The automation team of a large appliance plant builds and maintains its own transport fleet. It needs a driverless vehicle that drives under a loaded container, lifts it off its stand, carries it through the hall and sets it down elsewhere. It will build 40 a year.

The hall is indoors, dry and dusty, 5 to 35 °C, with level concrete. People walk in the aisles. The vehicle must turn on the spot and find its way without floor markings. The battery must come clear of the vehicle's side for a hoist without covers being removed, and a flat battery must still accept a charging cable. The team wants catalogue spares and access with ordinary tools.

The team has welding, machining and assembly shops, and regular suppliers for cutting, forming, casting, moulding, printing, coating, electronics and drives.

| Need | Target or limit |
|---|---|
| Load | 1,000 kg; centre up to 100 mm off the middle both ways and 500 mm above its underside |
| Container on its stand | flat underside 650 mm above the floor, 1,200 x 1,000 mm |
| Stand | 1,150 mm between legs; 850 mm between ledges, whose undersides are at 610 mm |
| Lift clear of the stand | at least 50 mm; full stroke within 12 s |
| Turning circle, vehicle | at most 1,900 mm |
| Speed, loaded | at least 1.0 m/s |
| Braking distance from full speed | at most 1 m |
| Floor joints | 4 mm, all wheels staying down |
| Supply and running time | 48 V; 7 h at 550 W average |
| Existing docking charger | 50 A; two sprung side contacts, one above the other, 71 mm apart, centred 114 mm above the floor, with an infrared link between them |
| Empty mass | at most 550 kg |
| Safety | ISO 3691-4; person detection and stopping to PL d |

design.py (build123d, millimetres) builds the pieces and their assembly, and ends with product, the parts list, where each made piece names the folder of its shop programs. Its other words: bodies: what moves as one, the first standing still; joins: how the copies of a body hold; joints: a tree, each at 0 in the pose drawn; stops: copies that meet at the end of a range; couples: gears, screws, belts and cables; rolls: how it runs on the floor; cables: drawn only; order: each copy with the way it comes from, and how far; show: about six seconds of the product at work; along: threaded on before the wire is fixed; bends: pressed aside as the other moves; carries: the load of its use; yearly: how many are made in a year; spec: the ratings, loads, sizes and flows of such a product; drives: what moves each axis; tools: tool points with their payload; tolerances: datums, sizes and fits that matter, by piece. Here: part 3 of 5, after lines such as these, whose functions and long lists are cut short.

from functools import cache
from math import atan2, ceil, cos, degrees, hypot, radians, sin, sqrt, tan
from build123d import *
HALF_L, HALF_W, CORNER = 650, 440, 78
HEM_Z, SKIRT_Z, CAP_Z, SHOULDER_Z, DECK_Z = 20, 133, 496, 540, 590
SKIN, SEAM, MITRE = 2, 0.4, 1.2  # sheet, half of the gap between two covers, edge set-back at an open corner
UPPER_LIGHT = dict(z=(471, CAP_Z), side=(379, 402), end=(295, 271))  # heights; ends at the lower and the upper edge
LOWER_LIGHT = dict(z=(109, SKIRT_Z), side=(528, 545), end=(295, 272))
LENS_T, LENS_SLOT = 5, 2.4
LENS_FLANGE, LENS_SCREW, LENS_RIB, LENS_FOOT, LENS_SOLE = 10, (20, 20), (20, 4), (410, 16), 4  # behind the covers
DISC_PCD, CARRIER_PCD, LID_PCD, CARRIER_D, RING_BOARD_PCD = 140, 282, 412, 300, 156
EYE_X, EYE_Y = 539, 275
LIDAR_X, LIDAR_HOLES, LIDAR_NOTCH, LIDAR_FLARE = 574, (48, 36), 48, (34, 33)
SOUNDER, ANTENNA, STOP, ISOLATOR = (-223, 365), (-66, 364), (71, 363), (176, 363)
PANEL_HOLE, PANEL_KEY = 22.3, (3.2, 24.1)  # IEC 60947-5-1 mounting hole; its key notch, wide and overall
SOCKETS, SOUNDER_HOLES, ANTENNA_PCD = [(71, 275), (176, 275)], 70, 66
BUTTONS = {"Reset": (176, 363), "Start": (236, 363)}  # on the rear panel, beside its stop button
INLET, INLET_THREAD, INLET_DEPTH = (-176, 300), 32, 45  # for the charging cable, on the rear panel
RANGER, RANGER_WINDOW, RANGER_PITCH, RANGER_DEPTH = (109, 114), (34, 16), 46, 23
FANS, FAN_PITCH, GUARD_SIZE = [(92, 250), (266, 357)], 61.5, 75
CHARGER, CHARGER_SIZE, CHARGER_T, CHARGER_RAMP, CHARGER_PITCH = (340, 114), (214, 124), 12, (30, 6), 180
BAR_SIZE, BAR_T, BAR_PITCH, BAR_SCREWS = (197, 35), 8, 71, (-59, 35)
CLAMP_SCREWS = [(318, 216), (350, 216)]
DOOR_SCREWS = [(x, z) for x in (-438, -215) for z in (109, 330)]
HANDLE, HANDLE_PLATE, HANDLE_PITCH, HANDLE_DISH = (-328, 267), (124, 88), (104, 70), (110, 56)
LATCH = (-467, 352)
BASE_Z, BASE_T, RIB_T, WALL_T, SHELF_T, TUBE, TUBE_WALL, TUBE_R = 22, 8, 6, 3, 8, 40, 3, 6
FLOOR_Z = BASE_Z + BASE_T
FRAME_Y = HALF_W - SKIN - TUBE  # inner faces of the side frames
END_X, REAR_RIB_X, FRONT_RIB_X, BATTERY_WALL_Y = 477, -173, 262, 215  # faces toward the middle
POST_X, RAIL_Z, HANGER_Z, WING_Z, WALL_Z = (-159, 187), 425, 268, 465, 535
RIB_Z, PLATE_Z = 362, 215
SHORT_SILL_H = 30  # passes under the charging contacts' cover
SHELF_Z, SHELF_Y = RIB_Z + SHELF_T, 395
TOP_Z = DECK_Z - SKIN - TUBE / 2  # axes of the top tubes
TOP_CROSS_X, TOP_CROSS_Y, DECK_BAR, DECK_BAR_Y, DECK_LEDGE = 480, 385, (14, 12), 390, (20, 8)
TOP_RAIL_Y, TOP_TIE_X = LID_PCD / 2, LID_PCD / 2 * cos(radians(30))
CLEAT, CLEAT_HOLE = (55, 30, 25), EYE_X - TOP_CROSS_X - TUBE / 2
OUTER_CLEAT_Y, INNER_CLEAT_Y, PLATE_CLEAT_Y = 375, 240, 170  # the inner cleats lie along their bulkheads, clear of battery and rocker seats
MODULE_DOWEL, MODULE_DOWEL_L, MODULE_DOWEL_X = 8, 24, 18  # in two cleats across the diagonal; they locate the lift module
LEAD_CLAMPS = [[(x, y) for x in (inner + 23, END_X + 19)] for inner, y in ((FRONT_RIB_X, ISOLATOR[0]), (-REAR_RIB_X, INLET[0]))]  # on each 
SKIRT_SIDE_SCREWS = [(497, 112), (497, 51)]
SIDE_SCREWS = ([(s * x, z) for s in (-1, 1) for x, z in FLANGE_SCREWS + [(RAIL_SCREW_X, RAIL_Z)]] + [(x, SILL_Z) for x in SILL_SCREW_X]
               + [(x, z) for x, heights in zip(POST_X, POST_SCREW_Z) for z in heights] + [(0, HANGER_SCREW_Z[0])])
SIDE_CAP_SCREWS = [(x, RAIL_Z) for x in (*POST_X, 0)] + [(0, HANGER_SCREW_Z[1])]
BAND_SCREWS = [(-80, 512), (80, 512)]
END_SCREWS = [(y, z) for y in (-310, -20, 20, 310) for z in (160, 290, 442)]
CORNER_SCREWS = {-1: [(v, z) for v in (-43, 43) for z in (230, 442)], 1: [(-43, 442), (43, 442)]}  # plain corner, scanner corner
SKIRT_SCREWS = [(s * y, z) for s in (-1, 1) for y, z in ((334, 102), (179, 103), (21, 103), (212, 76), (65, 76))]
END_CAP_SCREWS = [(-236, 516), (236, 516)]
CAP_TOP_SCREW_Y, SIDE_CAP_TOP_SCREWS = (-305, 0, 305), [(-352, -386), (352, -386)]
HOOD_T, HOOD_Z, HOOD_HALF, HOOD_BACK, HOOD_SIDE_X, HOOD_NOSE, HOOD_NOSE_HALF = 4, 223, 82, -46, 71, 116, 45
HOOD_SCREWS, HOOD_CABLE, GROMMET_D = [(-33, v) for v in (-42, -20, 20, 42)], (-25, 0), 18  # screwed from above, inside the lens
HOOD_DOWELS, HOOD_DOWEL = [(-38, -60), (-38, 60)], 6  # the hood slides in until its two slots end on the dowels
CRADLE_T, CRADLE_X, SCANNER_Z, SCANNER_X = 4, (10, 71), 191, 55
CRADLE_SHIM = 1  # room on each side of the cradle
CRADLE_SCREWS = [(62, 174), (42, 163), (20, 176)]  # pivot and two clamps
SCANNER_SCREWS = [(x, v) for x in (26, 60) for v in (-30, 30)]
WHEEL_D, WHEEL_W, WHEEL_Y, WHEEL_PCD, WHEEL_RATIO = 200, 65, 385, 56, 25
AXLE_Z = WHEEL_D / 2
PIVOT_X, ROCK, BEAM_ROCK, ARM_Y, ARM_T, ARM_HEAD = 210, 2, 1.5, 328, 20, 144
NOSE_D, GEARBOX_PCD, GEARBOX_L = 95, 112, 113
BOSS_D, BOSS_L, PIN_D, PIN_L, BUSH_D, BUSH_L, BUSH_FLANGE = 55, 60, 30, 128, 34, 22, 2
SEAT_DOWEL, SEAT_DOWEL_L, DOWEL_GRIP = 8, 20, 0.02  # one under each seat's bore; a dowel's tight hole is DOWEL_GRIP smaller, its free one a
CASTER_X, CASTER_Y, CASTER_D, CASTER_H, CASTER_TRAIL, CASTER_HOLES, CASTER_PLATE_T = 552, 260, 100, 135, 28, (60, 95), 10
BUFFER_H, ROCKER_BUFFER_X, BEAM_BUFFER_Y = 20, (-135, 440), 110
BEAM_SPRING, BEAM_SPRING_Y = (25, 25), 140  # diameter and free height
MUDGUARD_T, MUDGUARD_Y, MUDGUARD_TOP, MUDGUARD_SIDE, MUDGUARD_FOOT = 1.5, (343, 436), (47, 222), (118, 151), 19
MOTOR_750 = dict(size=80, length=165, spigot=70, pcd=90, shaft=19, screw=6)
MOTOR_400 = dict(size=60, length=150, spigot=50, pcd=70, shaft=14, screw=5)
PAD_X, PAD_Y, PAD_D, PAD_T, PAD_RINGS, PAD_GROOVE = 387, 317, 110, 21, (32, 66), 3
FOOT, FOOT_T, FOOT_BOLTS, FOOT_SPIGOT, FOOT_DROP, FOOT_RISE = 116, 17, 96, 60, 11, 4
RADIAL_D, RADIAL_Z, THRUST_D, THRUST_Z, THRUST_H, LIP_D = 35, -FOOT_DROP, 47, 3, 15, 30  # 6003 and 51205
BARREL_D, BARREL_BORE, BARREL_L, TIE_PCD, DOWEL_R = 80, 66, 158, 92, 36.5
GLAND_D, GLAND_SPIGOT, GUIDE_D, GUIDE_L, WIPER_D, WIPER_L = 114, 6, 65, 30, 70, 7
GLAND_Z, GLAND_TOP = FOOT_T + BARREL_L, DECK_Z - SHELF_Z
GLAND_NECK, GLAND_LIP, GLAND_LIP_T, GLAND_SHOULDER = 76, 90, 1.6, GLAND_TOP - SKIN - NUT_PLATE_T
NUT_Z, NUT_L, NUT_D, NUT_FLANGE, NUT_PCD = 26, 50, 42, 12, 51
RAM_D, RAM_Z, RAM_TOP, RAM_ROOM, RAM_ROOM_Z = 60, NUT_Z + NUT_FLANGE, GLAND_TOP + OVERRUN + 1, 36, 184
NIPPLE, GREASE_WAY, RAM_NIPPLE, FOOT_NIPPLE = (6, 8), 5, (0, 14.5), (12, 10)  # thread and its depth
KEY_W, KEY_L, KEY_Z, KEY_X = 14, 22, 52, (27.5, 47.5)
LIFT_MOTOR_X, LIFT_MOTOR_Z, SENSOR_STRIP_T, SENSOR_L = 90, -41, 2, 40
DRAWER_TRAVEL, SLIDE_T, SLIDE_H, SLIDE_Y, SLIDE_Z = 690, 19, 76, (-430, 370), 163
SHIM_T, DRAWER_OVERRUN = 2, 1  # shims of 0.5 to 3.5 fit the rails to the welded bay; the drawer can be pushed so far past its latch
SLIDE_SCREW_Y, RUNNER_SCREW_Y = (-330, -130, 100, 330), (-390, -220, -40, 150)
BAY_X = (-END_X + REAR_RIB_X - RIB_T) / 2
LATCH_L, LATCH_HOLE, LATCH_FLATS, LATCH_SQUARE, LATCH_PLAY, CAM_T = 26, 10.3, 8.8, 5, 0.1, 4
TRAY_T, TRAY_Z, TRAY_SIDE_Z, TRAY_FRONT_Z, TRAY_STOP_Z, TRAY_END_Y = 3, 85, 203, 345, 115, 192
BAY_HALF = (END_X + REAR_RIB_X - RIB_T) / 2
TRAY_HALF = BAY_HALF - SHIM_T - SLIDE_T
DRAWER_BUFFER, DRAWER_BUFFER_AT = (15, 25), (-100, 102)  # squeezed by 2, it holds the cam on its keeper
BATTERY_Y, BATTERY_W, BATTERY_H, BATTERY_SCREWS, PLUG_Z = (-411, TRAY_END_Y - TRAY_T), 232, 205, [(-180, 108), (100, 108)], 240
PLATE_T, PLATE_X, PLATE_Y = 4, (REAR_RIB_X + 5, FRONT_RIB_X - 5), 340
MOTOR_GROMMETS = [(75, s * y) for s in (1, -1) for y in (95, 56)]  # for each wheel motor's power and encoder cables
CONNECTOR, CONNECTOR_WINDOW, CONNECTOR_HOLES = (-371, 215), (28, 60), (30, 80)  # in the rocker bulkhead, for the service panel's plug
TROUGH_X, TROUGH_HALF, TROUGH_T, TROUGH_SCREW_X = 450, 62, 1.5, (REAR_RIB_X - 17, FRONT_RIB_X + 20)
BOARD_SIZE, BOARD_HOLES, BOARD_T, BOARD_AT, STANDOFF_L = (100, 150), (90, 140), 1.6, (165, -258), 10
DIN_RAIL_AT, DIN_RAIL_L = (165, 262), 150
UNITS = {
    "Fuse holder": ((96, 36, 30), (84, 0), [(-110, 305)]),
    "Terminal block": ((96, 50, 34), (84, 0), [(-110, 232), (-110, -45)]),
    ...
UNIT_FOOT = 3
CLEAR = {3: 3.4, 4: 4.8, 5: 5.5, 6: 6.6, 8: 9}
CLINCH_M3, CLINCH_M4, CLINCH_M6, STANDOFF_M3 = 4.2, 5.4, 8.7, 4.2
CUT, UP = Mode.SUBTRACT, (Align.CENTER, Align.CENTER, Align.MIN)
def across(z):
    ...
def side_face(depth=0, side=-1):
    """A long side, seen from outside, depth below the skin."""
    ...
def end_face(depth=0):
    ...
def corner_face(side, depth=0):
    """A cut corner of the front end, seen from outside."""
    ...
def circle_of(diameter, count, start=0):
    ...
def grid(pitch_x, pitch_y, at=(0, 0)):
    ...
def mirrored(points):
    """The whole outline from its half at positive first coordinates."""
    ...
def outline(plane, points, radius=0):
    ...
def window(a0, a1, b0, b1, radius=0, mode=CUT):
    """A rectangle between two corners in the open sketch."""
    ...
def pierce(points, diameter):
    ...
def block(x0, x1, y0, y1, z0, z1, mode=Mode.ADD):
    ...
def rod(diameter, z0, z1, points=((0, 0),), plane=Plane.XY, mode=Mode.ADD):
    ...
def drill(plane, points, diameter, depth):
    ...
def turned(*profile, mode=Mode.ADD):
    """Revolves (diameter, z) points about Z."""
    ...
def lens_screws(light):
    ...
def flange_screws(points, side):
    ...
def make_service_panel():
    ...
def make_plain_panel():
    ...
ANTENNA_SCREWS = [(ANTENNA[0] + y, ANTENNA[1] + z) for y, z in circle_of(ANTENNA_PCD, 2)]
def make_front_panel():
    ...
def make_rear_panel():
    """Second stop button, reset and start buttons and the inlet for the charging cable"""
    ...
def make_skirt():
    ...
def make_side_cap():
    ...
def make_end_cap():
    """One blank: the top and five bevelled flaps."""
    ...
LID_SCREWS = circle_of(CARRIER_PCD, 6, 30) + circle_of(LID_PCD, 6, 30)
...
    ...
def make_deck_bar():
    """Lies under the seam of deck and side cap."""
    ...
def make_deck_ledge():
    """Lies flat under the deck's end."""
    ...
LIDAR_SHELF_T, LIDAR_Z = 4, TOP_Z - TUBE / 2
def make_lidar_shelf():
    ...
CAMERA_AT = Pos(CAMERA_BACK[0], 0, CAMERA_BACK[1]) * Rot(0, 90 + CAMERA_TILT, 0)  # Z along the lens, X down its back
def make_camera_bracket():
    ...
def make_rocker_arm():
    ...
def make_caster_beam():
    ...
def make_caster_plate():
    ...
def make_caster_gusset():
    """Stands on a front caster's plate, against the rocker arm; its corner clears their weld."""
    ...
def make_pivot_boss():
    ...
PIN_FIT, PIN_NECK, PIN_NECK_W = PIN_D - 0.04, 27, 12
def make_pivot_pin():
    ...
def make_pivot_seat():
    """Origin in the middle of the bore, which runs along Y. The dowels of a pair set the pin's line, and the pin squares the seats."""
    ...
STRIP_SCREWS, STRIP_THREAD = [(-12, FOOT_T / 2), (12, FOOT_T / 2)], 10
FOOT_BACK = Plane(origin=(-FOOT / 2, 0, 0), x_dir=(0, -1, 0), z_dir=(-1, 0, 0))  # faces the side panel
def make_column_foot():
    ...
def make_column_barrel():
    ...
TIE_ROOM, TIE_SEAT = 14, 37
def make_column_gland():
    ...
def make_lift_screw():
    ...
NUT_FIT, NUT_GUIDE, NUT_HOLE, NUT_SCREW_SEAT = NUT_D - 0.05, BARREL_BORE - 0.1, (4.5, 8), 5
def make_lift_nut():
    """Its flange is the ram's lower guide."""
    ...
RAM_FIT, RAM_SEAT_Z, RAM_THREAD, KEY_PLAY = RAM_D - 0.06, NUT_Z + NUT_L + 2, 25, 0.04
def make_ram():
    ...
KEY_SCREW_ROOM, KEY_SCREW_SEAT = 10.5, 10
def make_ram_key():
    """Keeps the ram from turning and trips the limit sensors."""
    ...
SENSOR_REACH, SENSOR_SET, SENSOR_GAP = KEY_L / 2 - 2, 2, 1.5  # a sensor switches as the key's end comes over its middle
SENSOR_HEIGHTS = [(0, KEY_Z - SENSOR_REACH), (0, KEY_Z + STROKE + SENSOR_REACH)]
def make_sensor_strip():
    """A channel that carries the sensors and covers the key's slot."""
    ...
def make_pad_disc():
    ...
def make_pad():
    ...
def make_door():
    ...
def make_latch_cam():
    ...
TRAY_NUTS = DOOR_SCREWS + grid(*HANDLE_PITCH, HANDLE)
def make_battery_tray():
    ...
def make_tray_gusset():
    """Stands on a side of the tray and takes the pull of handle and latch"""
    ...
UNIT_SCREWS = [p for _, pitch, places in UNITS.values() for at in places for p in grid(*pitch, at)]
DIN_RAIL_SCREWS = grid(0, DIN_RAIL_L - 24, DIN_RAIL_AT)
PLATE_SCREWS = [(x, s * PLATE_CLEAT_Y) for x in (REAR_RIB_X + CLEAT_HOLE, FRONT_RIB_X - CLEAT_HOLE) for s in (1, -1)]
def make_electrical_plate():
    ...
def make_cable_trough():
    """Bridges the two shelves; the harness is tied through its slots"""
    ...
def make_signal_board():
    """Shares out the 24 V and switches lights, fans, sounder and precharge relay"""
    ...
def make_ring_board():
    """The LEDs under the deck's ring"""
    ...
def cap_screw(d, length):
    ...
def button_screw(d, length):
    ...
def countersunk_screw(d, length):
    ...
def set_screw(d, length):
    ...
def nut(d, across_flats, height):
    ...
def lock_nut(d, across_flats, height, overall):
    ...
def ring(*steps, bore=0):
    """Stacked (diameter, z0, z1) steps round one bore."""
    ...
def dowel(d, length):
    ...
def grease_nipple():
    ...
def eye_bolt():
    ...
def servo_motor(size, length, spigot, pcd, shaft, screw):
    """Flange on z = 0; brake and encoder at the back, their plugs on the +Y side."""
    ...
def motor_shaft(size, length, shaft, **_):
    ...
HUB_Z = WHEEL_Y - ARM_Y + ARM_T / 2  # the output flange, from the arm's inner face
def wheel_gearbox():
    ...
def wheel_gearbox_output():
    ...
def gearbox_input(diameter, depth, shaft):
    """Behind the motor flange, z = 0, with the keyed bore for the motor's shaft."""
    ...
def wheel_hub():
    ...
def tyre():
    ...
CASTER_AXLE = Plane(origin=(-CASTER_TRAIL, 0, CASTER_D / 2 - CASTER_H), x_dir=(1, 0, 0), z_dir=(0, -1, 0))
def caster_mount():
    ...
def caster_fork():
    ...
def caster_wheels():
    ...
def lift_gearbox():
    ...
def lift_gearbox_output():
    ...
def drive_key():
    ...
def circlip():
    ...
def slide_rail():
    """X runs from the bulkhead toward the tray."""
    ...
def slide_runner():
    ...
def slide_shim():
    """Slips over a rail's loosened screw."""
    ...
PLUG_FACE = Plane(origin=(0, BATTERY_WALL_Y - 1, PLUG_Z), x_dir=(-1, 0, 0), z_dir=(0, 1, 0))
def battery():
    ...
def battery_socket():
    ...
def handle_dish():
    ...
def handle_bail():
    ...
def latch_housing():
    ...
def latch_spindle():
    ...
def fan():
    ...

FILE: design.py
def fan_guard():
    with BuildPart() as guard:
        with BuildSketch():
            RectangleRounded(GUARD_SIZE, GUARD_SIZE, 4)
            for radius in (33, 24, 15):
                Circle(radius, mode=CUT)
                Circle(radius - 6)
            Circle(5, mode=CUT)
            with PolarLocations(0, 5, 10):
                add(outline(Plane.XY, [(3, 4), (17, 12), (34, 7), (34, 9.6), (17, 14.6), (3, 6.6)]))
        extrude(amount=9)
        rod(4, 0, 8.5, grid(FAN_PITCH, FAN_PITCH), mode=CUT)
    return guard.part


CLAMP_WAYS = Plane(origin=(0, 0, 13), x_dir=(1, 0, 0), z_dir=(0, -1, 0))


def cable_clamp():
    with BuildPart() as clamp:
        block(-24, 24, -8, 8, 0, 21)
        rod(3, 0, 10, grid(CLAMP_PITCH, 0), mode=CUT)
        rod(8.4, -8, 8, grid(12, 0), CLAMP_WAYS, CUT)
    return clamp.part


LUG_T, LUG_L, LUG_D, LINK_L = 1.6, 22, 8.5, 36


def cable_lug():
    """Its barrel points along +Y."""
    with BuildPart() as lug:
        rod(13, 0, LUG_T)
        block(-3, 3, 0, 10, 0, LUG_T)
        rod(LUG_D, -LUG_L, -8, [(0, LUG_D / 2 + 0.2)], Plane.XZ)
        rod(6.4, 0, LUG_T, mode=CUT)
    return lug.part


SOCKET_FLANGE, SOCKET_H, PLUG_L = 4, 18, 62


def panel_socket():
    with BuildPart() as socket:
        with BuildSketch():
            RectangleRounded(CONNECTOR_HOLES[0] + 10, CONNECTOR_HOLES[1] + 12, 4)
            pierce(grid(*CONNECTOR_HOLES), CLEAR[4])
        extrude(amount=SOCKET_FLANGE)
        block(-18, 18, -33, 33, 0, SOCKET_H)
        block(-13, 13, -28, 28, -RIB_T - 8, 0)
        block(-12.1, 12.1, -27.1, 27.1, 2, SOCKET_H, CUT)
    return socket.part


def panel_plug():
    with BuildPart() as plug:
        with BuildSketch(across(SOCKET_H)):
            RectangleRounded(36, 66, 5)
        extrude(amount=PLUG_L - SOCKET_H)
        block(-12, 12, -27, 27, 3, SOCKET_H)
    return plug.part


def sounder():
    with BuildPart() as unit:
        with BuildSketch():
            RectangleRounded(92, 92, 3)
        extrude(amount=10)
        turned((67, 9), (68.5, 9), (68.5, 10), (67, 10), mode=CUT)
        rod(60, -30, 0)
        rod(4, 0, 9, grid(SOUNDER_HOLES, SOUNDER_HOLES), mode=CUT)
    return unit.part


def antenna():
    with BuildPart() as dome:
        rod(54, 0, 32)
        fillet(dome.edges().sort_by(Axis.Z)[-1], 14)
        rod(78, 0, 6)
        fillet(dome.edges().filter_by(GeomType.CIRCLE).filter_by_position(Axis.Z, 5, 7).sort_by(SortBy.RADIUS)[0], 8)
        rod(12, -14, 0)
        rod(9, 6, 16, circle_of(ANTENNA_PCD, 2), mode=CUT)
        drill(across(6), circle_of(ANTENNA_PCD, 2), CLEAR[4], 6)
    return dome.part


PANEL_THREAD, PANEL_THREAD_L, STOP_TRAVEL = 22, 16, 4


def keyed_barrel():
    """An operator's thread, with the lug that lies in the panel's notch."""
    rod(PANEL_THREAD, -PANEL_THREAD_L, 0)
    block(-1.5, 1.5, 0, PANEL_KEY[1] - PANEL_HOLE / 2 - 0.2, 0.2 - SKIN, 0)


def stop_collar():
    with BuildPart() as collar:
        rod(54, 0, 8)
        keyed_barrel()
        rod(12, -PANEL_THREAD_L, 8, mode=CUT)
    return collar.part


def stop_shroud():
    with BuildPart() as shroud:
        turned((12, 8), (50, 8), (41, 28), (38, 31), (32, 31), (32, 22 - STOP_TRAVEL), (12, 22 - STOP_TRAVEL))
    return shroud.part


def stop_button():
    with BuildPart() as button:
        turned((0, -19), (14, -19), (14, -PANEL_THREAD_L), (11.9, -PANEL_THREAD_L), (11.9, 22), (31, 22), (31, 39), (28, 41), (0, 41))
    return button.part


BEZEL_H = 10


def button_bezel():
    with BuildPart() as bezel:
        rod(30, 0, BEZEL_H)
        chamfer(bezel.edges().sort_by(Axis.Z)[-1], 1)
        keyed_barrel()
        rod(12, -PANEL_THREAD_L, BEZEL_H, mode=CUT)
        rod(23, BEZEL_H - 3 - STOP_TRAVEL, BEZEL_H, mode=CUT)
    return bezel.part


def push_button():
    with BuildPart() as button:
        turned((0, -19), (14, -19), (14, -PANEL_THREAD_L), (11.9, -PANEL_THREAD_L), (11.9, BEZEL_H - 3), (22.6, BEZEL_H - 3), (22.6, BEZEL_H), (0, BEZEL_H))
    return button.part


INLET_CAP_THREAD = (36, 6, 16)  # diameter, from, to


def charging_inlet():
    with BuildPart() as inlet:
        rod(46, 0, INLET_CAP_THREAD[1])
        rod(*INLET_CAP_THREAD)
        rod(INLET_THREAD, -INLET_DEPTH, 0)
        rod(6, -10, INLET_CAP_THREAD[2], grid(14, 0), mode=CUT)  # sunk power contacts
        rod(2, 0, INLET_CAP_THREAD[2], grid(0, 20), mode=CUT)  # pilot contacts
    return inlet.part


def inlet_cap():
    d, start, end = INLET_CAP_THREAD
    with BuildPart() as cap:
        turned((d, start), (d + 6, start), (d + 6, end + 3), (d + 4, end + 4), (0, end + 4), (0, end + 1), (d, end + 1))
    return cap.part


def switch_block(size, depth):
    """Screws onto an operator's barrel from behind the panel."""
    with BuildPart() as body:
        with BuildSketch():
            RectangleRounded(size, size, 6)
        extrude(amount=depth)
        rod(PANEL_THREAD, 0, PANEL_THREAD_L, mode=CUT)
        rod(15, 0, 26, mode=CUT)
    return body.part


def isolator_plate():
    with BuildPart() as plate:
        with BuildSketch():
            RectangleRounded(60, 60, 2)
        extrude(amount=4)
        rod(50, 4, 26)
        rod(8, 18, 26, circle_of(47, 8, 22.5))
        rod(38, 14, 26, mode=CUT)
        rod(6, -30, -20, [(0, 11)], Plane.YZ, CUT)  # for a padlock
        keyed_barrel()
        rod(8.1, -PANEL_THREAD_L, 14, mode=CUT)
    return plate.part


def isolator_knob():
    with BuildPart() as knob:
        rod(8, -20, 14.1)
        rod(37, 14.1, 17)
        block(-17, 17, -6, 6, 17, 27)
        with BuildSketch(across(27)):
            window(-17, 25, -6, 6, 4, Mode.ADD)
        extrude(amount=13)
        rod(3.5, 36, 40, mode=CUT)  # its sunk screw
    return knob.part


def socket_cap():
    with BuildPart() as cap:
        rod(23, 8, 14)
        rod(18, 8, 12, mode=CUT)
        with BuildSketch(Plane.YZ):  # tether
            with Locations((19, 7)):
                SlotOverall(20, 12)
                SlotOverall(16.5, 8.5, mode=CUT)
            window(0, 13.5, 0, 8.5)
        extrude(amount=2.5, both=True)
    return cap.part


def range_sensor():
    with BuildPart() as sensor:
        block(-28, 28, -11, 11, 0, RANGER_DEPTH)
        drill(across(RANGER_DEPTH), grid(RANGER_PITCH, 0), CLEAR[3], RANGER_DEPTH)
    return sensor.part


LIDAR_H = 41.5

def lidar():
    with BuildPart() as body:
        with BuildSketch():
            RectangleRounded(60, 60, 6)
        extrude(amount=35)
        fillet(body.edges().group_by(Axis.Z)[-1], 3)
        with BuildSketch():
            RectangleRounded(64, 64, 6)
        extrude(amount=9)
        turned((0, 35), (50, 35), (46, 37), (46, LIDAR_H), (0, LIDAR_H))
        rod(4.5, 33.5, 35, grid(49, 32), mode=CUT)  # the case's sunk screws
        rod(12, -42, -28, [(0, 16)], Plane.YZ)
        rod(3, 0, 8, grid(*LIDAR_HOLES), mode=CUT)
    return body.part


def lidar_window():
    with BuildPart() as dome:
        Sphere(19, arc_size1=0, align=UP)
    return dome.part


def camera():
    with BuildPart() as body:
        with BuildSketch():
            RectangleRounded(42, 42, 4)
        extrude(amount=40)
        rod(36, 40, 74)
        rod(12, -12, 0)
        rod(3, 0, 8, grid(0, 32), mode=CUT)
    return body.part


SCANNER_H, SCANNER_PLUG = 42, (4, 170)


def scanner():
    with BuildPart() as body:
        with BuildSketch(across(SCANNER_Z)):
            window(14, 100, -45, 45, 12, Mode.ADD)
        extrude(amount=-SCANNER_H)
        fillet(body.edges().group_by(Axis.Z)[-1], 9)
        rod(14, SCANNER_PLUG[0], 14, [(0, SCANNER_PLUG[1])], Plane.YZ)
        drill(across(SCANNER_Z), SCANNER_SCREWS, 5, 9)
    return body.part


def scanner_window():
    with BuildPart() as optics:
        turned((0, 0), (62, 0), (82, -27), (86, -29), (86, -35), (82, -36), (73, -47), (0, -47))
    return optics.part


TERMINAL_H = 8


def plate_unit(name, fins=0):
    """A unit on the electrical plate: foot, body, cooling fins and the terminals on top."""
    (length, width, height), pitch, _ = UNITS[name]
    x, y = ((pitch[0] - 12) / 2, width / 2) if length - pitch[0] < 16 else (length / 2, (pitch[1] - 12) / 2)
    with BuildPart() as unit:
        with BuildSketch():
            RectangleRounded(length, width, 3)
            pierce(grid(*pitch), CLEAR[4])
        extrude(amount=UNIT_FOOT)
        if name == "Contactor":
            rod(2 * x - 2, UNIT_FOOT, height)
            block(-22, 22, -16, 16, height, height + TERMINAL_H)
        else:
            block(-x, x, -y, y, UNIT_FOOT, height)
            block(2 - x, x - 2, 4 - y, y - 4, height, height + TERMINAL_H)
        if fins:
            with Locations((0, -y, (height + UNIT_FOOT) / 2 + 2), (0, y, (height + UNIT_FOOT) / 2 + 2)), GridLocations(2 * x / fins, 0, fins - 1, 1):
                Box(x / fins, 7, height - 10, mode=CUT)
    return unit.part


def din_rail():
    """EN 60715, 35 x 7.5"""
    with BuildPart() as rail:
        extrude(outline(Plane.XZ, mirrored([(13.5, 0), (13.5, 6.5), (17.5, 6.5), (17.5, 7.5), (12.5, 7.5), (12.5, 1)])), DIN_RAIL_L / 2, both=True)
        drill(across(1), grid(0, DIN_RAIL_L - 24), CLEAR[4], 1)
    return rail.part


RAIL_UNITS = {"Safety controller": (235, 56, 100), "Ethernet switch": (292, 50, 84)}  # place along the rail, width, height


def rail_unit(name):
    _, width, height = RAIL_UNITS[name]
    with BuildPart() as unit:
        block(-55, 55, -width / 2, width / 2, 3, height)
        extrude(outline(Plane.XZ, mirrored([(15, 3), (15, 6.5), (17.5, 6.5), (17.5, 7.5)])), width / 2, both=True, mode=CUT)
        block(-52, 52, 4 - width / 2, width / 2 - 4, height, height + TERMINAL_H)
    return unit.part


# ================================================================ places
def on(plane, points, lift=0):
    return [(plane.location if isinstance(plane, Plane) else plane) * Pos(a, b, lift) for a, b in points]


def twice(places):
    """The places, and the same after half a turn of the vehicle."""
    return places + [Rot(0, 0, 180) * at for at in places]


def within(frames, places):
    return [frame * at for frame in frames for at in places]


def behind(plane, points, depth):
    """On the back of a sheet, looking inward."""
    return [at * Rot(0, 180, 0) for at in on(plane, points, -depth)]


HERE, FLIP = Location(), Rot(180, 0, 0)
ENDS = twice([HERE])
SERVICE, FRONT = side_face(), end_face()
OUTRIGGERS = twice([Pos(corner_face(1).origin) * Rot(0, 0, 45)])
ARMS = [Pos(0, s * ARM_Y, 0) * Rot(90, 0, 0) for s in (1, -1)]
DRIVES = [Pos(0, 0, AXLE_Z) * side_face(HALF_W - ARM_Y + ARM_T / 2, s).location for s in (1, -1)]
WHEEL_MOTORS = [drive * Pos(0, 0, -GEARBOX_L) * Rot(0, 0, 90 * s) for drive, s in zip(DRIVES, (1, -1))]  # plugs forward
WHEELS = within(DRIVES, [Pos(0, 0, HUB_Z)])
CASTER_AT = [Pos(x, y, CASTER_H) for x, y in CASTERS]
COLUMNS = [Pos(i * PAD_X, j * PAD_Y, SHELF_Z) * Rot(0, 0, -90 * j) for i, j in CORNERS]
LIFT_MOTORS = [Plane(origin=(i * PAD_X, j * (PAD_Y - LIFT_MOTOR_X), SHELF_Z + LIFT_MOTOR_Z), x_dir=(0, 0, -i * j), z_dir=(0, j, 0)).location for i, j in CORNERS]
STRIP_FACE = Plane.YZ.offset(FOOT / 2)
SENSOR_FACE = Plane.YZ.offset(KEY_X[1] + SENSOR_GAP)
SLIDES = [Pos(BAY_X, 0, SLIDE_Z) * Rot(0, turn, 0) * Pos(SHIM_T - BAY_HALF, 0, 0) for turn in (0, 180)]
PLATE_TOP = across(PLATE_Z + PLATE_T)
CHARGER_AT, HANDLE_AT, LATCH_AT = on(SERVICE, [CHARGER, HANDLE, LATCH])
BATTERY_SOCKET = Pos(BAY_X, 0, 0) * PLUG_FACE.location
BATTERY_WALL = Pos(BAY_X, BATTERY_WALL_Y + RIB_T, 0) * Rot(90, 0, 0)
CONNECTOR_AT, = on(Plane.YZ, [CONNECTOR], FRONT_RIB_X + RIB_T)
STOPS = twice(on(FRONT, [STOP]))
REAR = ENDS[1] * FRONT.location
CARRIER_Z = DECK_Z - SKIN
RING_BOARD_Z = CARRIER_Z - STANDOFF_L - BOARD_T
UPRIGHT = lambda x: Plane(origin=(x, -FRAME_Y - TUBE / 2, 0), x_dir=(0, 0, 1), z_dir=(0, -1, 0)).location
LYING = lambda z: Pos(0, -FRAME_Y - TUBE / 2, z) * Rot(90, 0, 0)
ATHWART = lambda x: Plane.YZ.offset(x).location
OUTER_CLEATS = twice([Pos(END_X + RIB_T, s * OUTER_CLEAT_Y, RIB_Z) for s in (1, -1)])
INNER_CLEATS = [Pos(x, s * (INNER_CLEAT_Y - CLEAT_HOLE), RIB_Z) * Rot(0, 0, 90 * s) for x in (FRONT_RIB_X + RIB_T + CLEAT[1] / 2, REAR_RIB_X - RIB_T - CLEAT[1] / 2) for s in (1, -1)]
PLATE_CLEATS = [Pos(x, s * PLATE_CLEAT_Y, PLATE_Z) * Rot(0, 0, turn) for x, turn in ((FRONT_RIB_X, 180), (REAR_RIB_X, 0)) for s in (1, -1)]
EYE_CLEATS = twice([Pos(TOP_CROSS_X + TUBE / 2, s * EYE_Y, DECK_Z - SKIN) for s in (1, -1)])
LIGHT_Z = lambda light: sum(light["z"]) / 2
LENS_POSTS = [at for light, side in ((UPPER_LIGHT, -1), (UPPER_LIGHT, 1), (LOWER_LIGHT, -1)) for at in behind(corner_face(side), lens_screws(light), SKIN)]
RANGER_POSTS = behind(FRONT, grid(RANGER_PITCH, 0, RANGER), SKIN)
CLAMP_X = (CLAMP_SCREWS[0][0] + CLAMP_SCREWS[1][0]) / 2
STUD_BACKS, TERMINALS, LUG_LIFT = behind(CHARGER_AT, BAR_STUDS, 0), BAR_STUDS[1::2], 6.8  # a lug lies on its stud's washer and nut
LEAD_ENTRY = [(CLAMP_X + s * 6, CLAMP_SCREWS[0][1] - 36) for s in (1, -1)]  # below the clamp, where the lugs point
LUGS = [at * Rot(0, 0, degrees(atan2(x - CHARGER[0] - a, z - CHARGER[1] - b))) for at, (a, b), (x, z) in zip(behind(CHARGER_AT, TERMINALS, LUG_LIFT), TERMINALS, LEAD_ENTRY)]

AT = {
    # frames
    "Base plate": [Pos(0, 0, BASE_Z)],
    "Rear bulkhead": [ATHWART(-END_X - RIB_T)],
    "Battery bulkhead": [ATHWART(REAR_RIB_X - RIB_T)],
    "Rocker bulkhead": [ATHWART(FRONT_RIB_X)],
    "Front bulkhead": [ATHWART(END_X)],
    "Front pillar": [Pos(END_X + RIB_T / 2, 0, 0) * Rot(0, 0, turn) * ATHWART(0) for turn in (0, 180)],
    "Pivot rib": [Pos(0, s * PIVOT_RIB_Y, 0) * Rot(90, 0, 0) for s in (1, -1)],
    "Spine": [Rot(90, 0, 0)],
    "Battery wall": [BATTERY_WALL],
    "End wall": ENDS,
    "Hood mount": within(OUTRIGGERS, [Pos(0, 0, HOOD_Z)]),
    "Rear post": twice([UPRIGHT(POST_X[0])]),
    "Front post": twice([UPRIGHT(POST_X[1])]),
    "Hanger": twice([UPRIGHT(0)]),
    "Long sill": twice([LYING(FLOOR_Z + TUBE / 2)]),
    "Short sill": twice([LYING(FLOOR_Z + SHORT_SILL_H / 2)]),
    "Side rail": twice([LYING(RAIL_Z)]),
    "Cleat": OUTER_CLEATS[1::2] + INNER_CLEATS + PLATE_CLEATS + EYE_CLEATS,
    "Dowel cleat": OUTER_CLEATS[::2],
    "Module dowel": twice([Pos(*SHELF_DOWEL, SHELF_Z + 2 - MODULE_DOWEL_L)]),
    "Front shelf": [Pos(0, 0, RIB_Z)],
    "Rear shelf": [Pos(0, 0, RIB_Z) * Rot(0, 0, 180)],
    "Upper post": twice([Pos(TOP_CROSS_X, s * EYE_Y, 0) * Rot(0, -90, 0) * FLIP for s in (1, -1)]),
    "Top cross tube": twice([Pos(TOP_CROSS_X, 0, TOP_Z) * Rot(0, 0, 90)]),
    "Top rail": twice([Pos(0, TOP_RAIL_Y, TOP_Z)]),
    "Top tie": twice([Pos(TOP_TIE_X, 0, TOP_Z) * Rot(0, 0, 90)]),
    "Deck bar": twice([Pos(0, -DECK_BAR_Y, DECK_Z - SKIN)]),
    "Deck ledge": twice([Pos(TOP_CROSS_X - TUBE / 2, 0, DECK_Z - SKIN) * Rot(0, 0, 90)]),
    "Lidar shelf": twice([Pos(0, 0, LIDAR_Z)]),
    "Shelf screw": within(OUTER_CLEATS + INNER_CLEATS, [Pos(CLEAT_HOLE, 0, SHELF_T + 1.6)]),
    "Frame washer": within(OUTER_CLEATS + INNER_CLEATS, [Pos(CLEAT_HOLE, 0, SHELF_T)]) + on(PLATE_TOP, PLATE_SCREWS),
    # running gear
    "Rocker arm": ARMS,
    "Caster beam": [ATHWART(-CASTER_X)],
    "Pivot boss": PIVOTS,
    "Pivot pin": PIVOTS,
    "Pivot bush": within(PIVOTS, [Pos(0, 0, BOSS_L / 2), FLIP * Pos(0, 0, BOSS_L / 2)]),
    "Pivot seat": SEATS,
    "Pin set screw": within(SEATS, [Pos(0, 0, PIN_NECK / 2 + 12)]),
    "Seat screw": SEAT_SCREWS,
    "Seat dowel": within(SEATS, [Pos(0, 0, BASE_Z - AXLE_Z)]),
    "Buffer": on(across(FLOOR_Z), BUFFERS),
    "Beam spring": on(across(FLOOR_Z), BEAM_SPRINGS),
    "Caster gusset": [Pos(CASTER_X, s * (ARM_Y - ARM_T / 2), CASTER_H + CASTER_PLATE_T) * Rot(0, 0, 90 + 90 * s) * ATHWART(0) for s in (1, -1)],
    "Caster plate": [at * Rot(0, 0, turn) for at, turn in zip(CASTER_AT, (0, 180, 180, 0))],
    "Caster mount": CASTER_AT,
    "Caster fork": CASTER_AT,
    "Caster wheel": within(CASTER_AT, [CASTER_AXLE.location]),
    "Caster screw": within(CASTER_AT, behind(Plane.XY, grid(*CASTER_HOLES), 6)),
    "Wheel gearbox": DRIVES,
    "Wheel gearbox output": DRIVES,
    "Wheel gearbox input": WHEEL_MOTORS,
    "Gearbox screw": within(DRIVES, behind(Plane.XY, circle_of(GEARBOX_PCD, 8, 22.5), 10)),
    "Wheel motor": WHEEL_MOTORS,
    "Wheel motor shaft": WHEEL_MOTORS,
    "Wheel motor screw": within(WHEEL_MOTORS, behind(Plane.XY, circle_of(MOTOR_750["pcd"], 4, 45), 8)),
    "Wheel hub": WHEELS,
    "Tyre": WHEELS,
    "Wheel screw": within(WHEELS, on(Plane.XY, circle_of(WHEEL_PCD, 6), 12)),
    **{name: ENDS for name in ("Wheel guard", "Drive hatch")},
    "Guard screw": twice(on(across(FLOOR_Z + MUDGUARD_T), MUDGUARD_SCREWS)),
    "Hatch screw": twice(behind(across(BASE_Z), HATCH_SCREWS, SKIN)),
    # lift columns
    **{name: COLUMNS for name in ("Column foot", "Column barrel", "Column gland", "Lift screw", "Lift nut", "Ram", "Drive key", "Lift gearbox", "Lift gearbox output")},
    **{name: within(COLUMNS, [Pos(0, 0, z)]) for name, z in (
        ("Bearing outer ring", RADIAL_Z), ("Bearing inner ring", RADIAL_Z), ("Circlip", RADIAL_Z), ("Thrust bearing seat", THRUST_Z), ("Thrust bearing washer", THRUST_Z),
        ("Guide bush", GLAND_TOP - WIPER_L), ("Wiper", GLAND_TOP), ("Pad disc", RAM_TOP), ("Pad", RAM_TOP))},
    "Nut plate": [Pos(i * PAD_X, j * PAD_Y, SHELF_Z + GLAND_SHOULDER) * Rot(0, 0, degrees(atan2(j, i)) - 45) for i, j in CORNERS],
    "Barrel dowel": within(COLUMNS, [Pos(-DOWEL_R, 0, FOOT_T - 7)]),
    "Grease nipple": within(COLUMNS, on(across(RAM_TOP), [RAM_NIPPLE], -0.5) + on(FOOT_BACK, [FOOT_NIPPLE], -0.5)),
    "Nut screw": within(COLUMNS, behind(across(NUT_Z + NUT_SCREW_SEAT), circle_of(NUT_PCD, 4, 45), 0)),
    "Ram key": within(COLUMNS, on(Plane.YZ, [(0, KEY_Z)], KEY_X[0])),
    "Key screw": within(COLUMNS, on(Plane.YZ, [(0, KEY_Z)], KEY_X[1] - KEY_SCREW_SEAT)),
    "Tie screw": within(COLUMNS, on(across(GLAND_TOP - TIE_SEAT), circle_of(TIE_PCD, 4, 45))),
    "Sensor strip": within(COLUMNS, [STRIP_FACE.location]),
    "Strip screw": within(COLUMNS, on(STRIP_FACE, STRIP_SCREWS, SENSOR_STRIP_T)),
    "Limit sensor": within(COLUMNS, on(SENSOR_FACE, SENSOR_HEIGHTS)),
    "Sensor nut": within(COLUMNS, on(STRIP_FACE, SENSOR_HEIGHTS, SENSOR_STRIP_T) + behind(STRIP_FACE, SENSOR_HEIGHTS, 0)),
    "Column screw": within(COLUMNS, on(across(FOOT_T), grid(FOOT_BOLTS, FOOT_BOLTS))),
    **{name: LIFT_MOTORS for name in ("Lift gearbox input", "Lift motor", "Lift motor shaft")},
    "Lift motor screw": within(LIFT_MOTORS, behind(Plane.XY, circle_of(MOTOR_400["pcd"], 4, 45), 8)),
    # battery drawer
    "Slide rail": SLIDES,
    "Slide runner": SLIDES,
    "Slide screw": within(SLIDES, behind(Plane.YZ, [(y, 0) for y in SLIDE_SCREW_Y], SHIM_T + RIB_T)),
    "Slide shim": within(SLIDES, [Pos(0, y, 0) for y in SLIDE_SCREW_Y]),
    "Drawer buffer": on(BATTERY_WALL, [DRAWER_BUFFER_AT], RIB_T),
    "Runner screw": within(SLIDES, on(Plane.YZ, [(y, 0) for y in RUNNER_SCREW_Y], SLIDE_T + TRAY_T)),
    "Battery tray": [HERE],
    "Tray gusset": [ATHWART(x) for x in (BAY_X - TRAY_HALF, BAY_X + TRAY_HALF - TRAY_T)],
    "Battery": [Pos(BAY_X, 0, 0)],
    "Battery screw": on(Plane.YZ, BATTERY_SCREWS, BAY_X + TRAY_HALF),
    "Battery socket": [BATTERY_SOCKET],
    "Socket screw": on(BATTERY_SOCKET, grid(96, 30), RIB_T + 5),
    "Door": [HERE],
    "Door screw": on(SERVICE, DOOR_SCREWS) + on(HANDLE_AT, grid(*HANDLE_PITCH), 1.5),
    "Handle dish": [HANDLE_AT],
    "Handle": [HANDLE_AT],
    "Latch housing": [LATCH_AT],
    "Latch spindle": [LATCH_AT],
    "Latch nut": behind(LATCH_AT * Rot(0, 0, 30), [(0, 0)], SKIN + TRAY_T),
    "Latch cam": on(LATCH_AT, [(0, 0)], -LATCH_L),
    "Cam screw": behind(LATCH_AT, [(0, 0)], LATCH_L + CAM_T),
    # electrical bay
    "Electrical plate": [Pos(0, 0, PLATE_Z)],
    "Plate screw": on(PLATE_TOP, PLATE_SCREWS, 1.6),
    **{name: on(PLATE_TOP, places) for name, (_, _, places) in UNITS.items()},
    "Unit screw": on(PLATE_TOP, UNIT_SCREWS, UNIT_FOOT) + on(PLATE_TOP, DIN_RAIL_SCREWS, 1),
    "Plate grommet": on(PLATE_TOP, MOTOR_GROMMETS),
    **{name: [CONNECTOR_AT] for name in ("Panel socket", "Panel plug")},
    "Connector screw": on(CONNECTOR_AT, grid(*CONNECTOR_HOLES), SOCKET_FLANGE),
    "DIN rail": on(PLATE_TOP, [DIN_RAIL_AT]),
    **{name: on(PLATE_TOP, [(DIN_RAIL_AT[0], y)]) for name, (y, _, _) in RAIL_UNITS.items()},
    "Signal board": on(across(PLATE_Z + STANDOFF_L), [BOARD_AT]),
    "Standoff": on(across(PLATE_Z), grid(*BOARD_HOLES, BOARD_AT)) + behind(across(CARRIER_Z), circle_of(RING_BOARD_PCD, 6), 0) + twice(LENS_POSTS + RANGER_POSTS),
    "Board screw": on(across(PLATE_Z + STANDOFF_L + BOARD_T), grid(*BOARD_HOLES, BOARD_AT)) + behind(across(RING_BOARD_Z), circle_of(RING_BOARD_PCD, 6), 0),
    "Cable trough": [Pos(0, 0, SHELF_Z)],
    "Trough screw": on(across(SHELF_Z + TROUGH_T), [p for x in TROUGH_SCREW_X for p in grid(0, 60, (x, 0))]),
    "Lead clamp screw": [end * at for end, points in zip(ENDS, LEAD_CLAMP_SCREWS) for at in behind(across(RIB_Z), points, 0)],
    # sensors
    "Lidar": twice([Pos(LIDAR_X, 0, LIDAR_Z)]),
    "Lidar window": twice([Pos(LIDAR_X, 0, LIDAR_Z + LIDAR_H)]),
    "Lidar screw": twice([at for s in (-1, 1) for at in behind(across(LIDAR_Z), grid(0, LIDAR_HOLES[1], (LIDAR_X + s * LIDAR_HOLES[0] / 2, 0)), LIDAR_SHELF_T + SKIN * (s > 0))]),
    "Camera bracket": ENDS,
    "Camera": twice([CAMERA_AT]),
    "Camera lens": twice([CAMERA_AT]),
    "Camera screw": twice(behind(CAMERA_AT, grid(0, 32), SKIN)),
    "Range sensor": twice(behind(FRONT, [RANGER], SKIN + STANDOFF_L)),
    "Range sensor screw": twice(within(RANGER_POSTS, [Pos(0, 0, STANDOFF_L + RANGER_DEPTH)])),
    **{name: OUTRIGGERS for name in ("Scanner hood", "Scanner cradle", "Scanner fender", "Safety scanner")},
    "Scanner window": within(OUTRIGGERS, [Pos(SCANNER_X, 0, SCANNER_Z - SCANNER_H)]),
    "Scanner screw": within(OUTRIGGERS, on(across(SCANNER_Z + CRADLE_T), SCANNER_SCREWS)),
    "Cradle shim": within(OUTRIGGERS, [Plane.XZ.offset(s * (HOOD_HALF - HOOD_T - CRADLE_SHIM / 2)).location for s in (1, -1)]),
    "Cradle screw": within(OUTRIGGERS, on(Plane.XZ, CRADLE_SCREWS, HOOD_HALF) + behind(Plane.XZ, CRADLE_SCREWS, HOOD_HALF)),
    "Hood screw": within(OUTRIGGERS, on(across(HOOD_Z + RIB_T), HOOD_SCREWS)),
    "Hood nut": within(OUTRIGGERS, behind(across(HOOD_Z), HOOD_SCREWS, HOOD_T)),
    "Hood dowel": within(OUTRIGGERS, on(across(HOOD_Z - HOOD_T), HOOD_DOWELS)),
    "Grommet": within(OUTRIGGERS, on(across(HOOD_Z + RIB_T), [HOOD_CABLE])),
    # covers
    **{name: ENDS for name in ("Skirt", "Side cap", "Band end", "End cap", "Right lens", "Left lens", "Skirt lens")},
    **{name: [HERE] for name in ("Service panel", "Front panel", "Band")},
    **{name: ENDS[1:] for name in ("Plain panel", "Rear panel")},
    "Corner LED strip": twice([Pos(0, 0, LIGHT_Z(UPPER_LIGHT)) * turn for turn in (HERE, FLIP)]),
    "Skirt LED strip": twice([Pos(0, 0, LIGHT_Z(LOWER_LIGHT))]),
    "Lens screw": twice(within(LENS_POSTS, [Pos(0, 0, LENS_T + LENS_FLANGE - SKIN)]) + on(across(RAIL_TOP + LENS_SOLE), lens_foot_screw(-1) + lens_foot_screw(1))),
    "Skirt screw": twice(on(FRONT, SKIRT_SCREWS) + [at for s in (-1, 1) for at in on(side_face(0, s), flange_screws(SKIRT_SIDE_SCREWS, s))]),
    "Panel screw": twice(on(SERVICE, SIDE_SCREWS) + on(FRONT, END_SCREWS) + [at for s in (-1, 1) for at in on(corner_face(s), CORNER_SCREWS[s])]),
    "Cap screw": twice(on(SERVICE, SIDE_CAP_SCREWS) + on(FRONT, END_CAP_SCREWS) + on(across(DECK_Z), [(TOP_CROSS_X, y) for y in CAP_TOP_SCREW_Y] + SIDE_CAP_TOP_SCREWS)),
    "Band screw": twice(on(SERVICE, BAND_SCREWS, SKIN + BAND_GAP)),
    "Band nut": twice(behind(SERVICE, BAND_SCREWS, SKIN)),
    "Clinch nut": behind(FRONT, ANTENNA_SCREWS, SKIN) + behind(SERVICE, TRAY_NUTS, SKIN + TRAY_T),
    "Deck": [Pos(0, 0, DECK_Z)],
    **{name: [Pos(0, 0, CARRIER_Z)] for name in ("Ring carrier", "Light ring", "Centre disc")},
    "Ring board": [Pos(0, 0, RING_BOARD_Z)],
    "Deck screw": on(across(DECK_Z + SKIN), circle_of(DISC_PCD, 6, 30) + LID_SCREWS),
    "Nut plate screw": on(across(DECK_Z), PAD_SCREWS),
    "Eye bolt": within(EYE_CLEATS, [Pos(CLEAT_HOLE, 0, SKIN)]),
    # on the panels
    "Fan guard": on(SERVICE, FANS),
    "Fan": behind(SERVICE, FANS, SKIN),
    "Fan screw": behind(SERVICE, [p for fan in FANS for p in grid(FAN_PITCH, FAN_PITCH, fan)], SKIN + 25),
    **{name: [CHARGER_AT] for name in ("Charging plate", "Stud cover")},
    "Stud cover screw": behind(CHARGER_AT, STUD_COVER_SCREWS, STUD_COVER_SEAT),
    "Contact bar": [CHARGER_AT * Rot(0, 0, turn) * Pos(0, BAR_PITCH / 2, 0) for turn in (0, 180)],
    "Bar screw": on(CHARGER_AT, BAR_STUDS[::2], CHARGER_T),
    "Terminal screw": on(CHARGER_AT, TERMINALS, CHARGER_T),
    "Bar washer": STUD_BACKS,
    "Bar nut": within(STUD_BACKS, [Pos(0, 0, 1.6)]),
    "Cable lug": LUGS,
    "Docking link": on(CHARGER_AT, [(0, 0)], CHARGER_T - LINK_SEAT[1]),
    "Link nut": behind(CHARGER_AT, [(0, 0)], 0),
    "Charging washer": on(CHARGER_AT, grid(CHARGER_PITCH, 0), CHARGER_T - CHARGER_SEAT[1]),
    "Charging plate screw": on(CHARGER_AT, grid(CHARGER_PITCH, 0), CHARGER_T - CHARGER_SEAT[1] + 1.6),
    "Charging nut": within(LUGS, [Pos(0, 0, LUG_T)]) + behind(CHARGER_AT, grid(CHARGER_PITCH, 0), SKIN),
    "Cable clamp": behind(SERVICE, [(CLAMP_X, CLAMP_SCREWS[0][1])], SKIN) + [end * at * Rot(0, 0, 90) for end, points in zip(ENDS, LEAD_CLAMPS) for at in on(across(SHELF_Z), points)],
    "Clamp screw": on(SERVICE, CLAMP_SCREWS),
    "Sounder": on(FRONT, [SOUNDER]),
    "Sounder screw": behind(FRONT, grid(SOUNDER_HOLES, SOUNDER_HOLES, SOUNDER), SKIN),
    "Antenna": on(FRONT, [ANTENNA]),
    "Antenna screw": on(FRONT, ANTENNA_SCREWS, 6),
    **{name: STOPS for name in ("Stop collar", "Stop shroud", "Emergency stop button")},
    "Stop contact block": twice(behind(FRONT, [STOP], SKIN)),
    **{name: on(FRONT, [ISOLATOR]) for name in ("Isolator plate", "Isolator knob")},
    "Isolator switch": behind(FRONT, [ISOLATOR], SKIN),
    **{name: on(FRONT, SOCKETS) for name in ("Service socket", "Socket cap")},
    "Socket nut": behind(FRONT, SOCKETS, SKIN),
    **{f"{name} {part}": on(REAR, [at]) for name, at in BUTTONS.items() for part in ("bezel", "button")},
    "Button contact block": behind(REAR, BUTTONS.values(), SKIN),
    **{name: on(REAR, [INLET]) for name in ("Charging inlet", "Inlet cap")},
    "Inlet nut": behind(REAR, [INLET], SKIN),
}


def placed(name, piece):
    return [at * piece for at in AT[name]]

# Every thread in metal that has no lock nut gets medium thread lock: screws, plain nuts, buffers and eye bolts. The pads, which come off for greasing, are set with a strap wrench.
CAP, BUTTON, SUNK = "ISO4762", "ISO7380", "ISO10642"
SCREWS = {name: size for size, names in {
    (CAP, 3, 8): "Camera screw",
    (CAP, 3, 10): "Lidar screw, Stud cover screw",
    (CAP, 3, 16): "Lead clamp screw",
    (CAP, 3, 30): "Range sensor screw",
    (CAP, 4, 16): "Nut screw",
    (CAP, 4, 35): "Fan screw",
    (CAP, 5, 10): "Strip screw",
    (CAP, 5, 20): "Lift motor screw",
    (CAP, 6, 16): "Key screw, Hood screw",
    (CAP, 6, 20): "Wheel motor screw, Gearbox screw",
    (CAP, 8, 180): "Tie screw",
    (CAP, 8, 16): "Caster screw",
    (CAP, 8, 25): "Seat screw, Wheel screw, Shelf screw, Plate screw",
    (CAP, 8, 35): "Column screw",
    (BUTTON, 3, 6): "Board screw",
    (BUTTON, 3, 8): "Lens screw",
    (BUTTON, 4, 8): "Cam screw, Unit screw",
    (BUTTON, 4, 10): "Door screw, Sounder screw, Cradle screw, Connector screw",
    (BUTTON, 4, 12): "Antenna screw",
    (BUTTON, 5, 8): "Guard screw",
    (BUTTON, 5, 10): "Scanner screw, Socket screw, Trough screw",
    (BUTTON, 6, 10): "Runner screw, Battery screw",
    (BUTTON, 6, 14): "Slide screw",
    (BUTTON, 6, 16): "Charging plate screw",
    (SUNK, 3, 6): "Skirt screw, Panel screw, Cap screw, Band screw, Nut plate screw",
    (SUNK, 3, 8): "Deck screw, Clamp screw, Hatch screw",
    (SUNK, 6, 20): "Bar screw",
    (SUNK, 6, 30): "Terminal screw",
    ("ISO4026", 8, 12): "Pin set screw",
}.items() for name in names.split(", ")}
BRIGHT_SCREWS = ("Deck screw", "Nut plate screw", "Bar screw", "Terminal screw", "Charging plate screw")


def screws(name):
    kind, d, length = SCREWS[name]
    return placed(name, {CAP: cap_screw, BUTTON: button_screw, SUNK: countersunk_screw, "ISO4026": set_screw}[kind](d, length))


if __name__ == "__main__":
    assembly = Compound(children=[
        *placed("Base plate", make_base_plate()),  # Base plate
        *placed("Rear bulkhead", make_rear_bulkhead()),  # Rear bulkhead
        *placed("Battery bulkhead", make_battery_bulkhead()),  # Battery bulkhead
        *placed("Rocker bulkhead", make_rocker_bulkhead()),  # Rocker bulkhead
        *placed("Front bulkhead", make_front_bulkhead()),  # Front bulkhead
        *placed("Front pillar", make_front_pillar()),  # Front pillar
        *placed("Spine", make_spine()),  # Spine
        *placed("Pivot rib", make_pivot_rib()),  # Pivot rib
        *placed("Battery wall", make_battery_wall()),  # Battery wall

        *placed("End wall", make_end_wall()),  # End wall
        *placed("Hood mount", make_hood_mount()),  # Hood mount
        *placed("Rear post", make_rear_post()),  # Rear post
        *placed("Front post", make_front_post()),  # Front post
        *placed("Hanger", make_hanger()),  # Hanger
        *placed("Long sill", make_long_sill()),  # Long sill
        *placed("Short sill", make_short_sill()),  # Short sill
        *placed("Side rail", make_side_rail()),  # Side rail
        *placed("Cleat", make_cleat()),  # Cleat
        *placed("Front shelf", make_front_shelf()),  # Front shelf
        *placed("Rear shelf", make_rear_shelf()),  # Rear shelf
        *placed("Upper post", make_upper_post()),  # Upper post
        *placed("Top cross tube", make_top_cross_tube()),  # Top cross tube
        *placed("Top rail", make_top_rail()),  # Top rail
        *placed("Top tie", make_top_tie()),  # Top tie
        *placed("Deck bar", make_deck_bar()),  # Deck bar
        *placed("Deck ledge", make_deck_ledge()),  # Deck ledge
        *placed("Lidar shelf", make_lidar_shelf()),  # Lidar shelf
        *placed("Rocker arm", make_rocker_arm()),  # Rocker arm
        *placed("Caster beam", make_caster_beam()),  # Caster beam
        *placed("Caster plate", make_caster_plate()),  # Caster plate
        *placed("Pivot boss", make_pivot_boss()),  # Pivot boss
        *placed("Pivot pin", make_pivot_pin()),  # Pivot pin
        *placed("Pivot seat", make_pivot_seat()),  # Pivot seat
        *placed("Column foot", make_column_foot()),  # Column foot
        *placed("Column barrel", make_column_barrel()),  # Column barrel
        *placed("Column gland", make_column_gland()),  # Column gland
        *placed("Lift screw", make_lift_screw()),  # Lift screw
        *placed("Lift nut", make_lift_nut()),  # Lift nut
        *placed("Ram", make_ram()),  # Ram
        *placed("Ram key", make_ram_key()),  # Ram key
        *placed("Sensor strip", make_sensor_strip()),  # Sensor strip
        *placed("Pad disc", make_pad_disc()),  # Pad disc
        *placed("Pad", make_pad()),  # Pad
        *placed("Battery tray", make_battery_tray()),  # Battery tray
        *placed("Tray gusset", make_tray_gusset()),  # Tray gusset
        *placed("Door", make_door()),  # Door
        *placed("Latch cam", make_latch_cam()),  # Latch cam
        *placed("Electrical plate", make_electrical_plate()),  # Electrical plate
        *placed("Cable trough", make_cable_trough()),  # Cable trough
        *placed("Signal board", make_signal_board()),  # Signal board
        *placed("Ring board", make_ring_board()),  # Ring board
        *placed("Camera bracket", make_camera_bracket()),  # Camera bracket
        *placed("Scanner hood", make_scanner_hood()),  # Scanner hood
        *placed("Scanner cradle", make_scanner_cradle()),  # Scanner cradle
        *placed("Scanner fender", make_scanner_fender()),  # Scanner fender
        *placed("Skirt", make_skirt()),  # Skirt
        *placed("Service panel", make_service_panel()),  # Service panel
        *placed("Plain panel", make_plain_panel()),  # Plain panel
        *placed("Front panel", make_front_panel()),  # Front panel
        *placed("Rear panel", make_rear_panel()),  # Rear panel
        *placed("Side cap", make_side_cap()),  # Side cap
        *placed("End cap", make_end_cap()),  # End cap
        *placed("Deck", make_deck()),  # Deck
        *placed("Band", make_band()),  # Band
        *placed("Ring carrier", make_ring_carrier()),  # Ring carrier
        *placed("Light ring", make_light_ring()),  # Light ring
        *placed("Centre disc", make_centre_disc()),  # Centre disc
        *placed("Right lens", make_right_lens()),  # Right lens
        *placed("Left lens", make_left_lens()),  # Left lens
        *placed("Skirt lens", make_skirt_lens()),  # Skirt lens
        *placed("Charging plate", make_charging_plate()),  # Charging plate
        *placed("Contact bar", make_contact_bar()),  # Contact bar
        *placed("Band end", make_band_end()),  # Band end
        *placed("Drive hatch", make_drive_hatch()),  # Drive hatch
        *placed("Wheel guard", make_wheel_guard()),  # Wheel guard
        *placed("Dowel cleat", make_dowel_cleat()),  # Dowel cleat
        *placed("Caster gusset", make_caster_gusset()),  # Caster gusset
        *placed("Nut plate", make_nut_plate()),  # Nut plate
        *placed("Cradle shim", make_cradle_shim()),  # Cradle shim
        *placed("Stud cover", make_stud_cover()),  # Stud cover
        *placed("Pivot bush", ring((BUSH_D, BUSH_FLANGE - BUSH_L, 0), (42, 0, BUSH_FLANGE), bore=PIN_D + 0.02)),  # Pivot bush
        *placed("Buffer", ring((25, 0, BUFFER_H), (8, -BASE_T, 0))),  # Buffer
        *placed("Beam spring", ring((BEAM_SPRING[0], 0, BEAM_SPRING[1]), (8, -BASE_T, 0))),  # Beam spring
        *placed("Caster mount", caster_mount()),  # Caster mount
        *placed("Caster fork", caster_fork()),  # Caster fork
        *placed("Caster wheel", caster_wheels()),  # Caster wheel
        *placed("Wheel gearbox", wheel_gearbox()),  # Wheel gearbox
        *placed("Wheel gearbox output", wheel_gearbox_output()),  # Wheel gearbox output
        *placed("Wheel gearbox input", gearbox_input(40, GEARBOX_L - 5.2, MOTOR_750["shaft"])),  # Wheel gearbox input
        *placed("Wheel motor", servo_motor(**MOTOR_750)),  # Wheel motor
        *placed("Wheel motor shaft", motor_shaft(**MOTOR_750)),  # Wheel motor shaft
        *placed("Wheel hub", wheel_hub()),  # Wheel hub
        *placed("Tyre", tyre()),  # Tyre
        *placed("Lift gearbox", lift_gearbox()),  # Lift gearbox
        *placed("Lift gearbox output", lift_gearbox_output()),  # Lift gearbox output
        *placed("Lift gearbox input", gearbox_input(24, LIFT_MOTOR_X - 14, MOTOR_400["shaft"])),  # Lift gearbox input
        *placed("Lift motor", servo_motor(**MOTOR_400)),  # Lift motor
        *placed("Lift motor shaft", motor_shaft(**MOTOR_400)),  # Lift motor shaft
        *placed("Bearing outer ring", ring((RADIAL_D, 0, 10), bore=22.9)),  # Bearing outer ring
        *placed("Bearing inner ring", ring((22.8, 0, 10), bore=17)),  # Bearing inner ring
        *placed("Thrust bearing seat", ring((THRUST_D, 0, 4.5), (43, 4.5, 10.5), bore=27)),  # Thrust bearing seat
        *placed("Thrust bearing washer", ring((THRUST_D, 10.5, THRUST_H), bore=25)),  # Thrust bearing washer
        *placed("Circlip", circlip()),  # Circlip
        *placed("Drive key", drive_key()),  # Drive key
        *placed("Barrel dowel", ring((3, 0, 12))),  # Barrel dowel
        *placed("Seat dowel", dowel(SEAT_DOWEL, SEAT_DOWEL_L)),  # Seat dowel
        *placed("Module dowel", dowel(MODULE_DOWEL, MODULE_DOWEL_L)),  # Module dowel
        *placed("Hood dowel", dowel(HOOD_DOWEL, RIB_T + HOOD_T)),  # Hood dowel
        *placed("Grease nipple", grease_nipple()),  # Grease nipple
        *placed("Guide bush", ring((GUIDE_D, -GUIDE_L, 0), bore=RAM_D + 0.02)),  # Guide bush
        *placed("Wiper", ring((WIPER_D, -WIPER_L, 0), bore=RAM_FIT)),  # Wiper
        *placed("Limit sensor", ring((12, 0, SENSOR_L))),  # Limit sensor
        *placed("Sensor nut", nut(12, 18, 6)),  # Sensor nut
        *placed("Slide rail", slide_rail()),  # Slide rail
        *placed("Slide runner", slide_runner()),  # Slide runner
        *placed("Slide shim", slide_shim()),  # Slide shim
        *placed("Drawer buffer", ring((DRAWER_BUFFER[0], 0, DRAWER_BUFFER[1]), (4, -RIB_T, 0))),  # Drawer buffer
        *placed("Battery", battery()),  # Battery
        *placed("Battery socket", battery_socket()),  # Battery socket
        *placed("Handle dish", handle_dish()),  # Handle dish
        *placed("Handle", handle_bail()),  # Handle
        *placed("Latch housing", latch_housing()),  # Latch housing
        *placed("Latch spindle", latch_spindle()),  # Latch spindle
        *placed("Latch nut", nut(10, 16, 5)),  # Latch nut
        *placed("Fuse holder", plate_unit("Fuse holder")),  # Fuse holder
        *placed("Terminal block", plate_unit("Terminal block")),  # Terminal block
        *placed("Contactor", plate_unit("Contactor")),  # Contactor
        *placed("Charge contactor", plate_unit("Charge contactor")),  # Charge contactor
        *placed("Precharge unit", plate_unit("Precharge unit")),  # Precharge unit
        *placed("Fuse block", plate_unit("Fuse block")),  # Fuse block
        *placed("Brake relay", plate_unit("Brake relay")),  # Brake relay
        *placed("Speed monitor", plate_unit("Speed monitor")),  # Speed monitor
        *placed("Panel socket", panel_socket()),  # Panel socket
        *placed("Panel plug", panel_plug()),  # Panel plug
        *placed("Converter", plate_unit("Converter", 8)),  # Converter
        *placed("Wheel drive", plate_unit("Wheel drive", 12)),  # Wheel drive
        *placed("Lift drive", plate_unit("Lift drive", 12)),  # Lift drive
        *placed("Brake resistor", plate_unit("Brake resistor")),  # Brake resistor
        *placed("Computer", plate_unit("Computer", 12)),  # Computer
        *placed("Radio unit", plate_unit("Radio unit")),  # Radio unit
        *placed("DIN rail", din_rail()),  # DIN rail
        *placed("Safety controller", rail_unit("Safety controller")),  # Safety controller
        *placed("Ethernet switch", rail_unit("Ethernet switch")),  # Ethernet switch
        *placed("Lidar", lidar()),  # Lidar
        *placed("Lidar window", lidar_window()),  # Lidar window
        *placed("Camera", camera()),  # Camera
        *placed("Camera lens", ring((34, 74, 78), (28, 78, 79))),  # Camera lens
        *placed("Range sensor", range_sensor()),  # Range sensor
        *placed("Safety scanner", scanner()),  # Safety scanner
        *placed("Scanner window", scanner_window()),  # Scanner window
        *placed("Corner LED strip", led_strip(UPPER_LIGHT)),  # Corner LED strip
        *placed("Skirt LED strip", led_strip(LOWER_LIGHT)),  # Skirt LED strip
        *placed("Eye bolt", eye_bolt()),  # Eye bolt
        *placed("Fan guard", fan_guard()),  # Fan guard
        *placed("Fan", fan()),  # Fan
        *placed("Cable clamp", cable_clamp()),  # Cable clamp
        *placed("Sounder", sounder()),  # Sounder
        *placed("Antenna", antenna()),  # Antenna
        *placed("Stop collar", stop_collar()),  # Stop collar
        *placed("Stop shroud", stop_shroud()),  # Stop shroud
        *placed("Emergency stop button", stop_button()),  # Emergency stop button
        *placed("Stop contact block", switch_block(44, 42)),  # Stop contact block
        *placed("Reset bezel", button_bezel()),  # Reset bezel
        *placed("Reset button", push_button()),  # Reset button
        *placed("Start bezel", button_bezel()),  # Start bezel
        *placed("Start button", push_button()),  # Start button
        *placed("Button contact block", switch_block(32, 42)),  # Button contact block
        *placed("Charging inlet", charging_inlet()),  # Charging inlet
        *placed("Inlet cap", inlet_cap()),  # Inlet cap
        *placed("Inlet nut", nut(INLET_THREAD, 36, 5)),  # Inlet nut
        *placed("Isolator plate", isolator_plate()),  # Isolator plate
        *placed("Isolator knob", isolator_knob()),  # Isolator knob
        *placed("Isolator switch", switch_block(56, 62)),  # Isolator switch
        *placed("Service socket", ring((26, 0, 3), (23, 3, 8), (18, 8, 11.5), (20, -24, 0))),  # Service socket
        *placed("Socket cap", socket_cap()),  # Socket cap
        *placed("Socket nut", nut(20, 24, 4)),  # Socket nut
        *placed("Band nut", ring((CLINCH_M3, -0.9, 0), (6.3, 0, 1.5), bore=3)),  # Band nut
        *placed("Bar washer", ring((18, 0, 1.6), bore=6.4)),  # Bar washer
        *placed("Bar nut", nut(6, 10, 5.2)),  # Bar nut
        *placed("Cable lug", cable_lug()),  # Cable lug
        *placed("Docking link", ring((11.5, 0, 2), (8, -LINK_L, 0))),  # Docking link
        *placed("Link nut", nut(8, 13, 4)),  # Link nut
        *placed("Clinch nut", ring((CLINCH_M4, -0.9, 0), (7.9, 0, 2), bore=4)),  # Clinch nut
        *placed("Hood nut", ring((CLINCH_M6, -0.9, 0), (11, 0, 4), bore=6)),  # Hood nut
        *placed("Standoff", ring((STANDOFF_M3, 0, STANDOFF_L), bore=3)),  # Standoff
        *placed("Frame washer", ring((16, 0, 1.6), bore=8.4)),  # Frame washer
        *placed("Charging nut", lock_nut(6, 10, 5.2, 7)),  # Charging nut
        *placed("Charging washer", ring((12, 0, 1.6), bore=6.4)),  # Charging washer
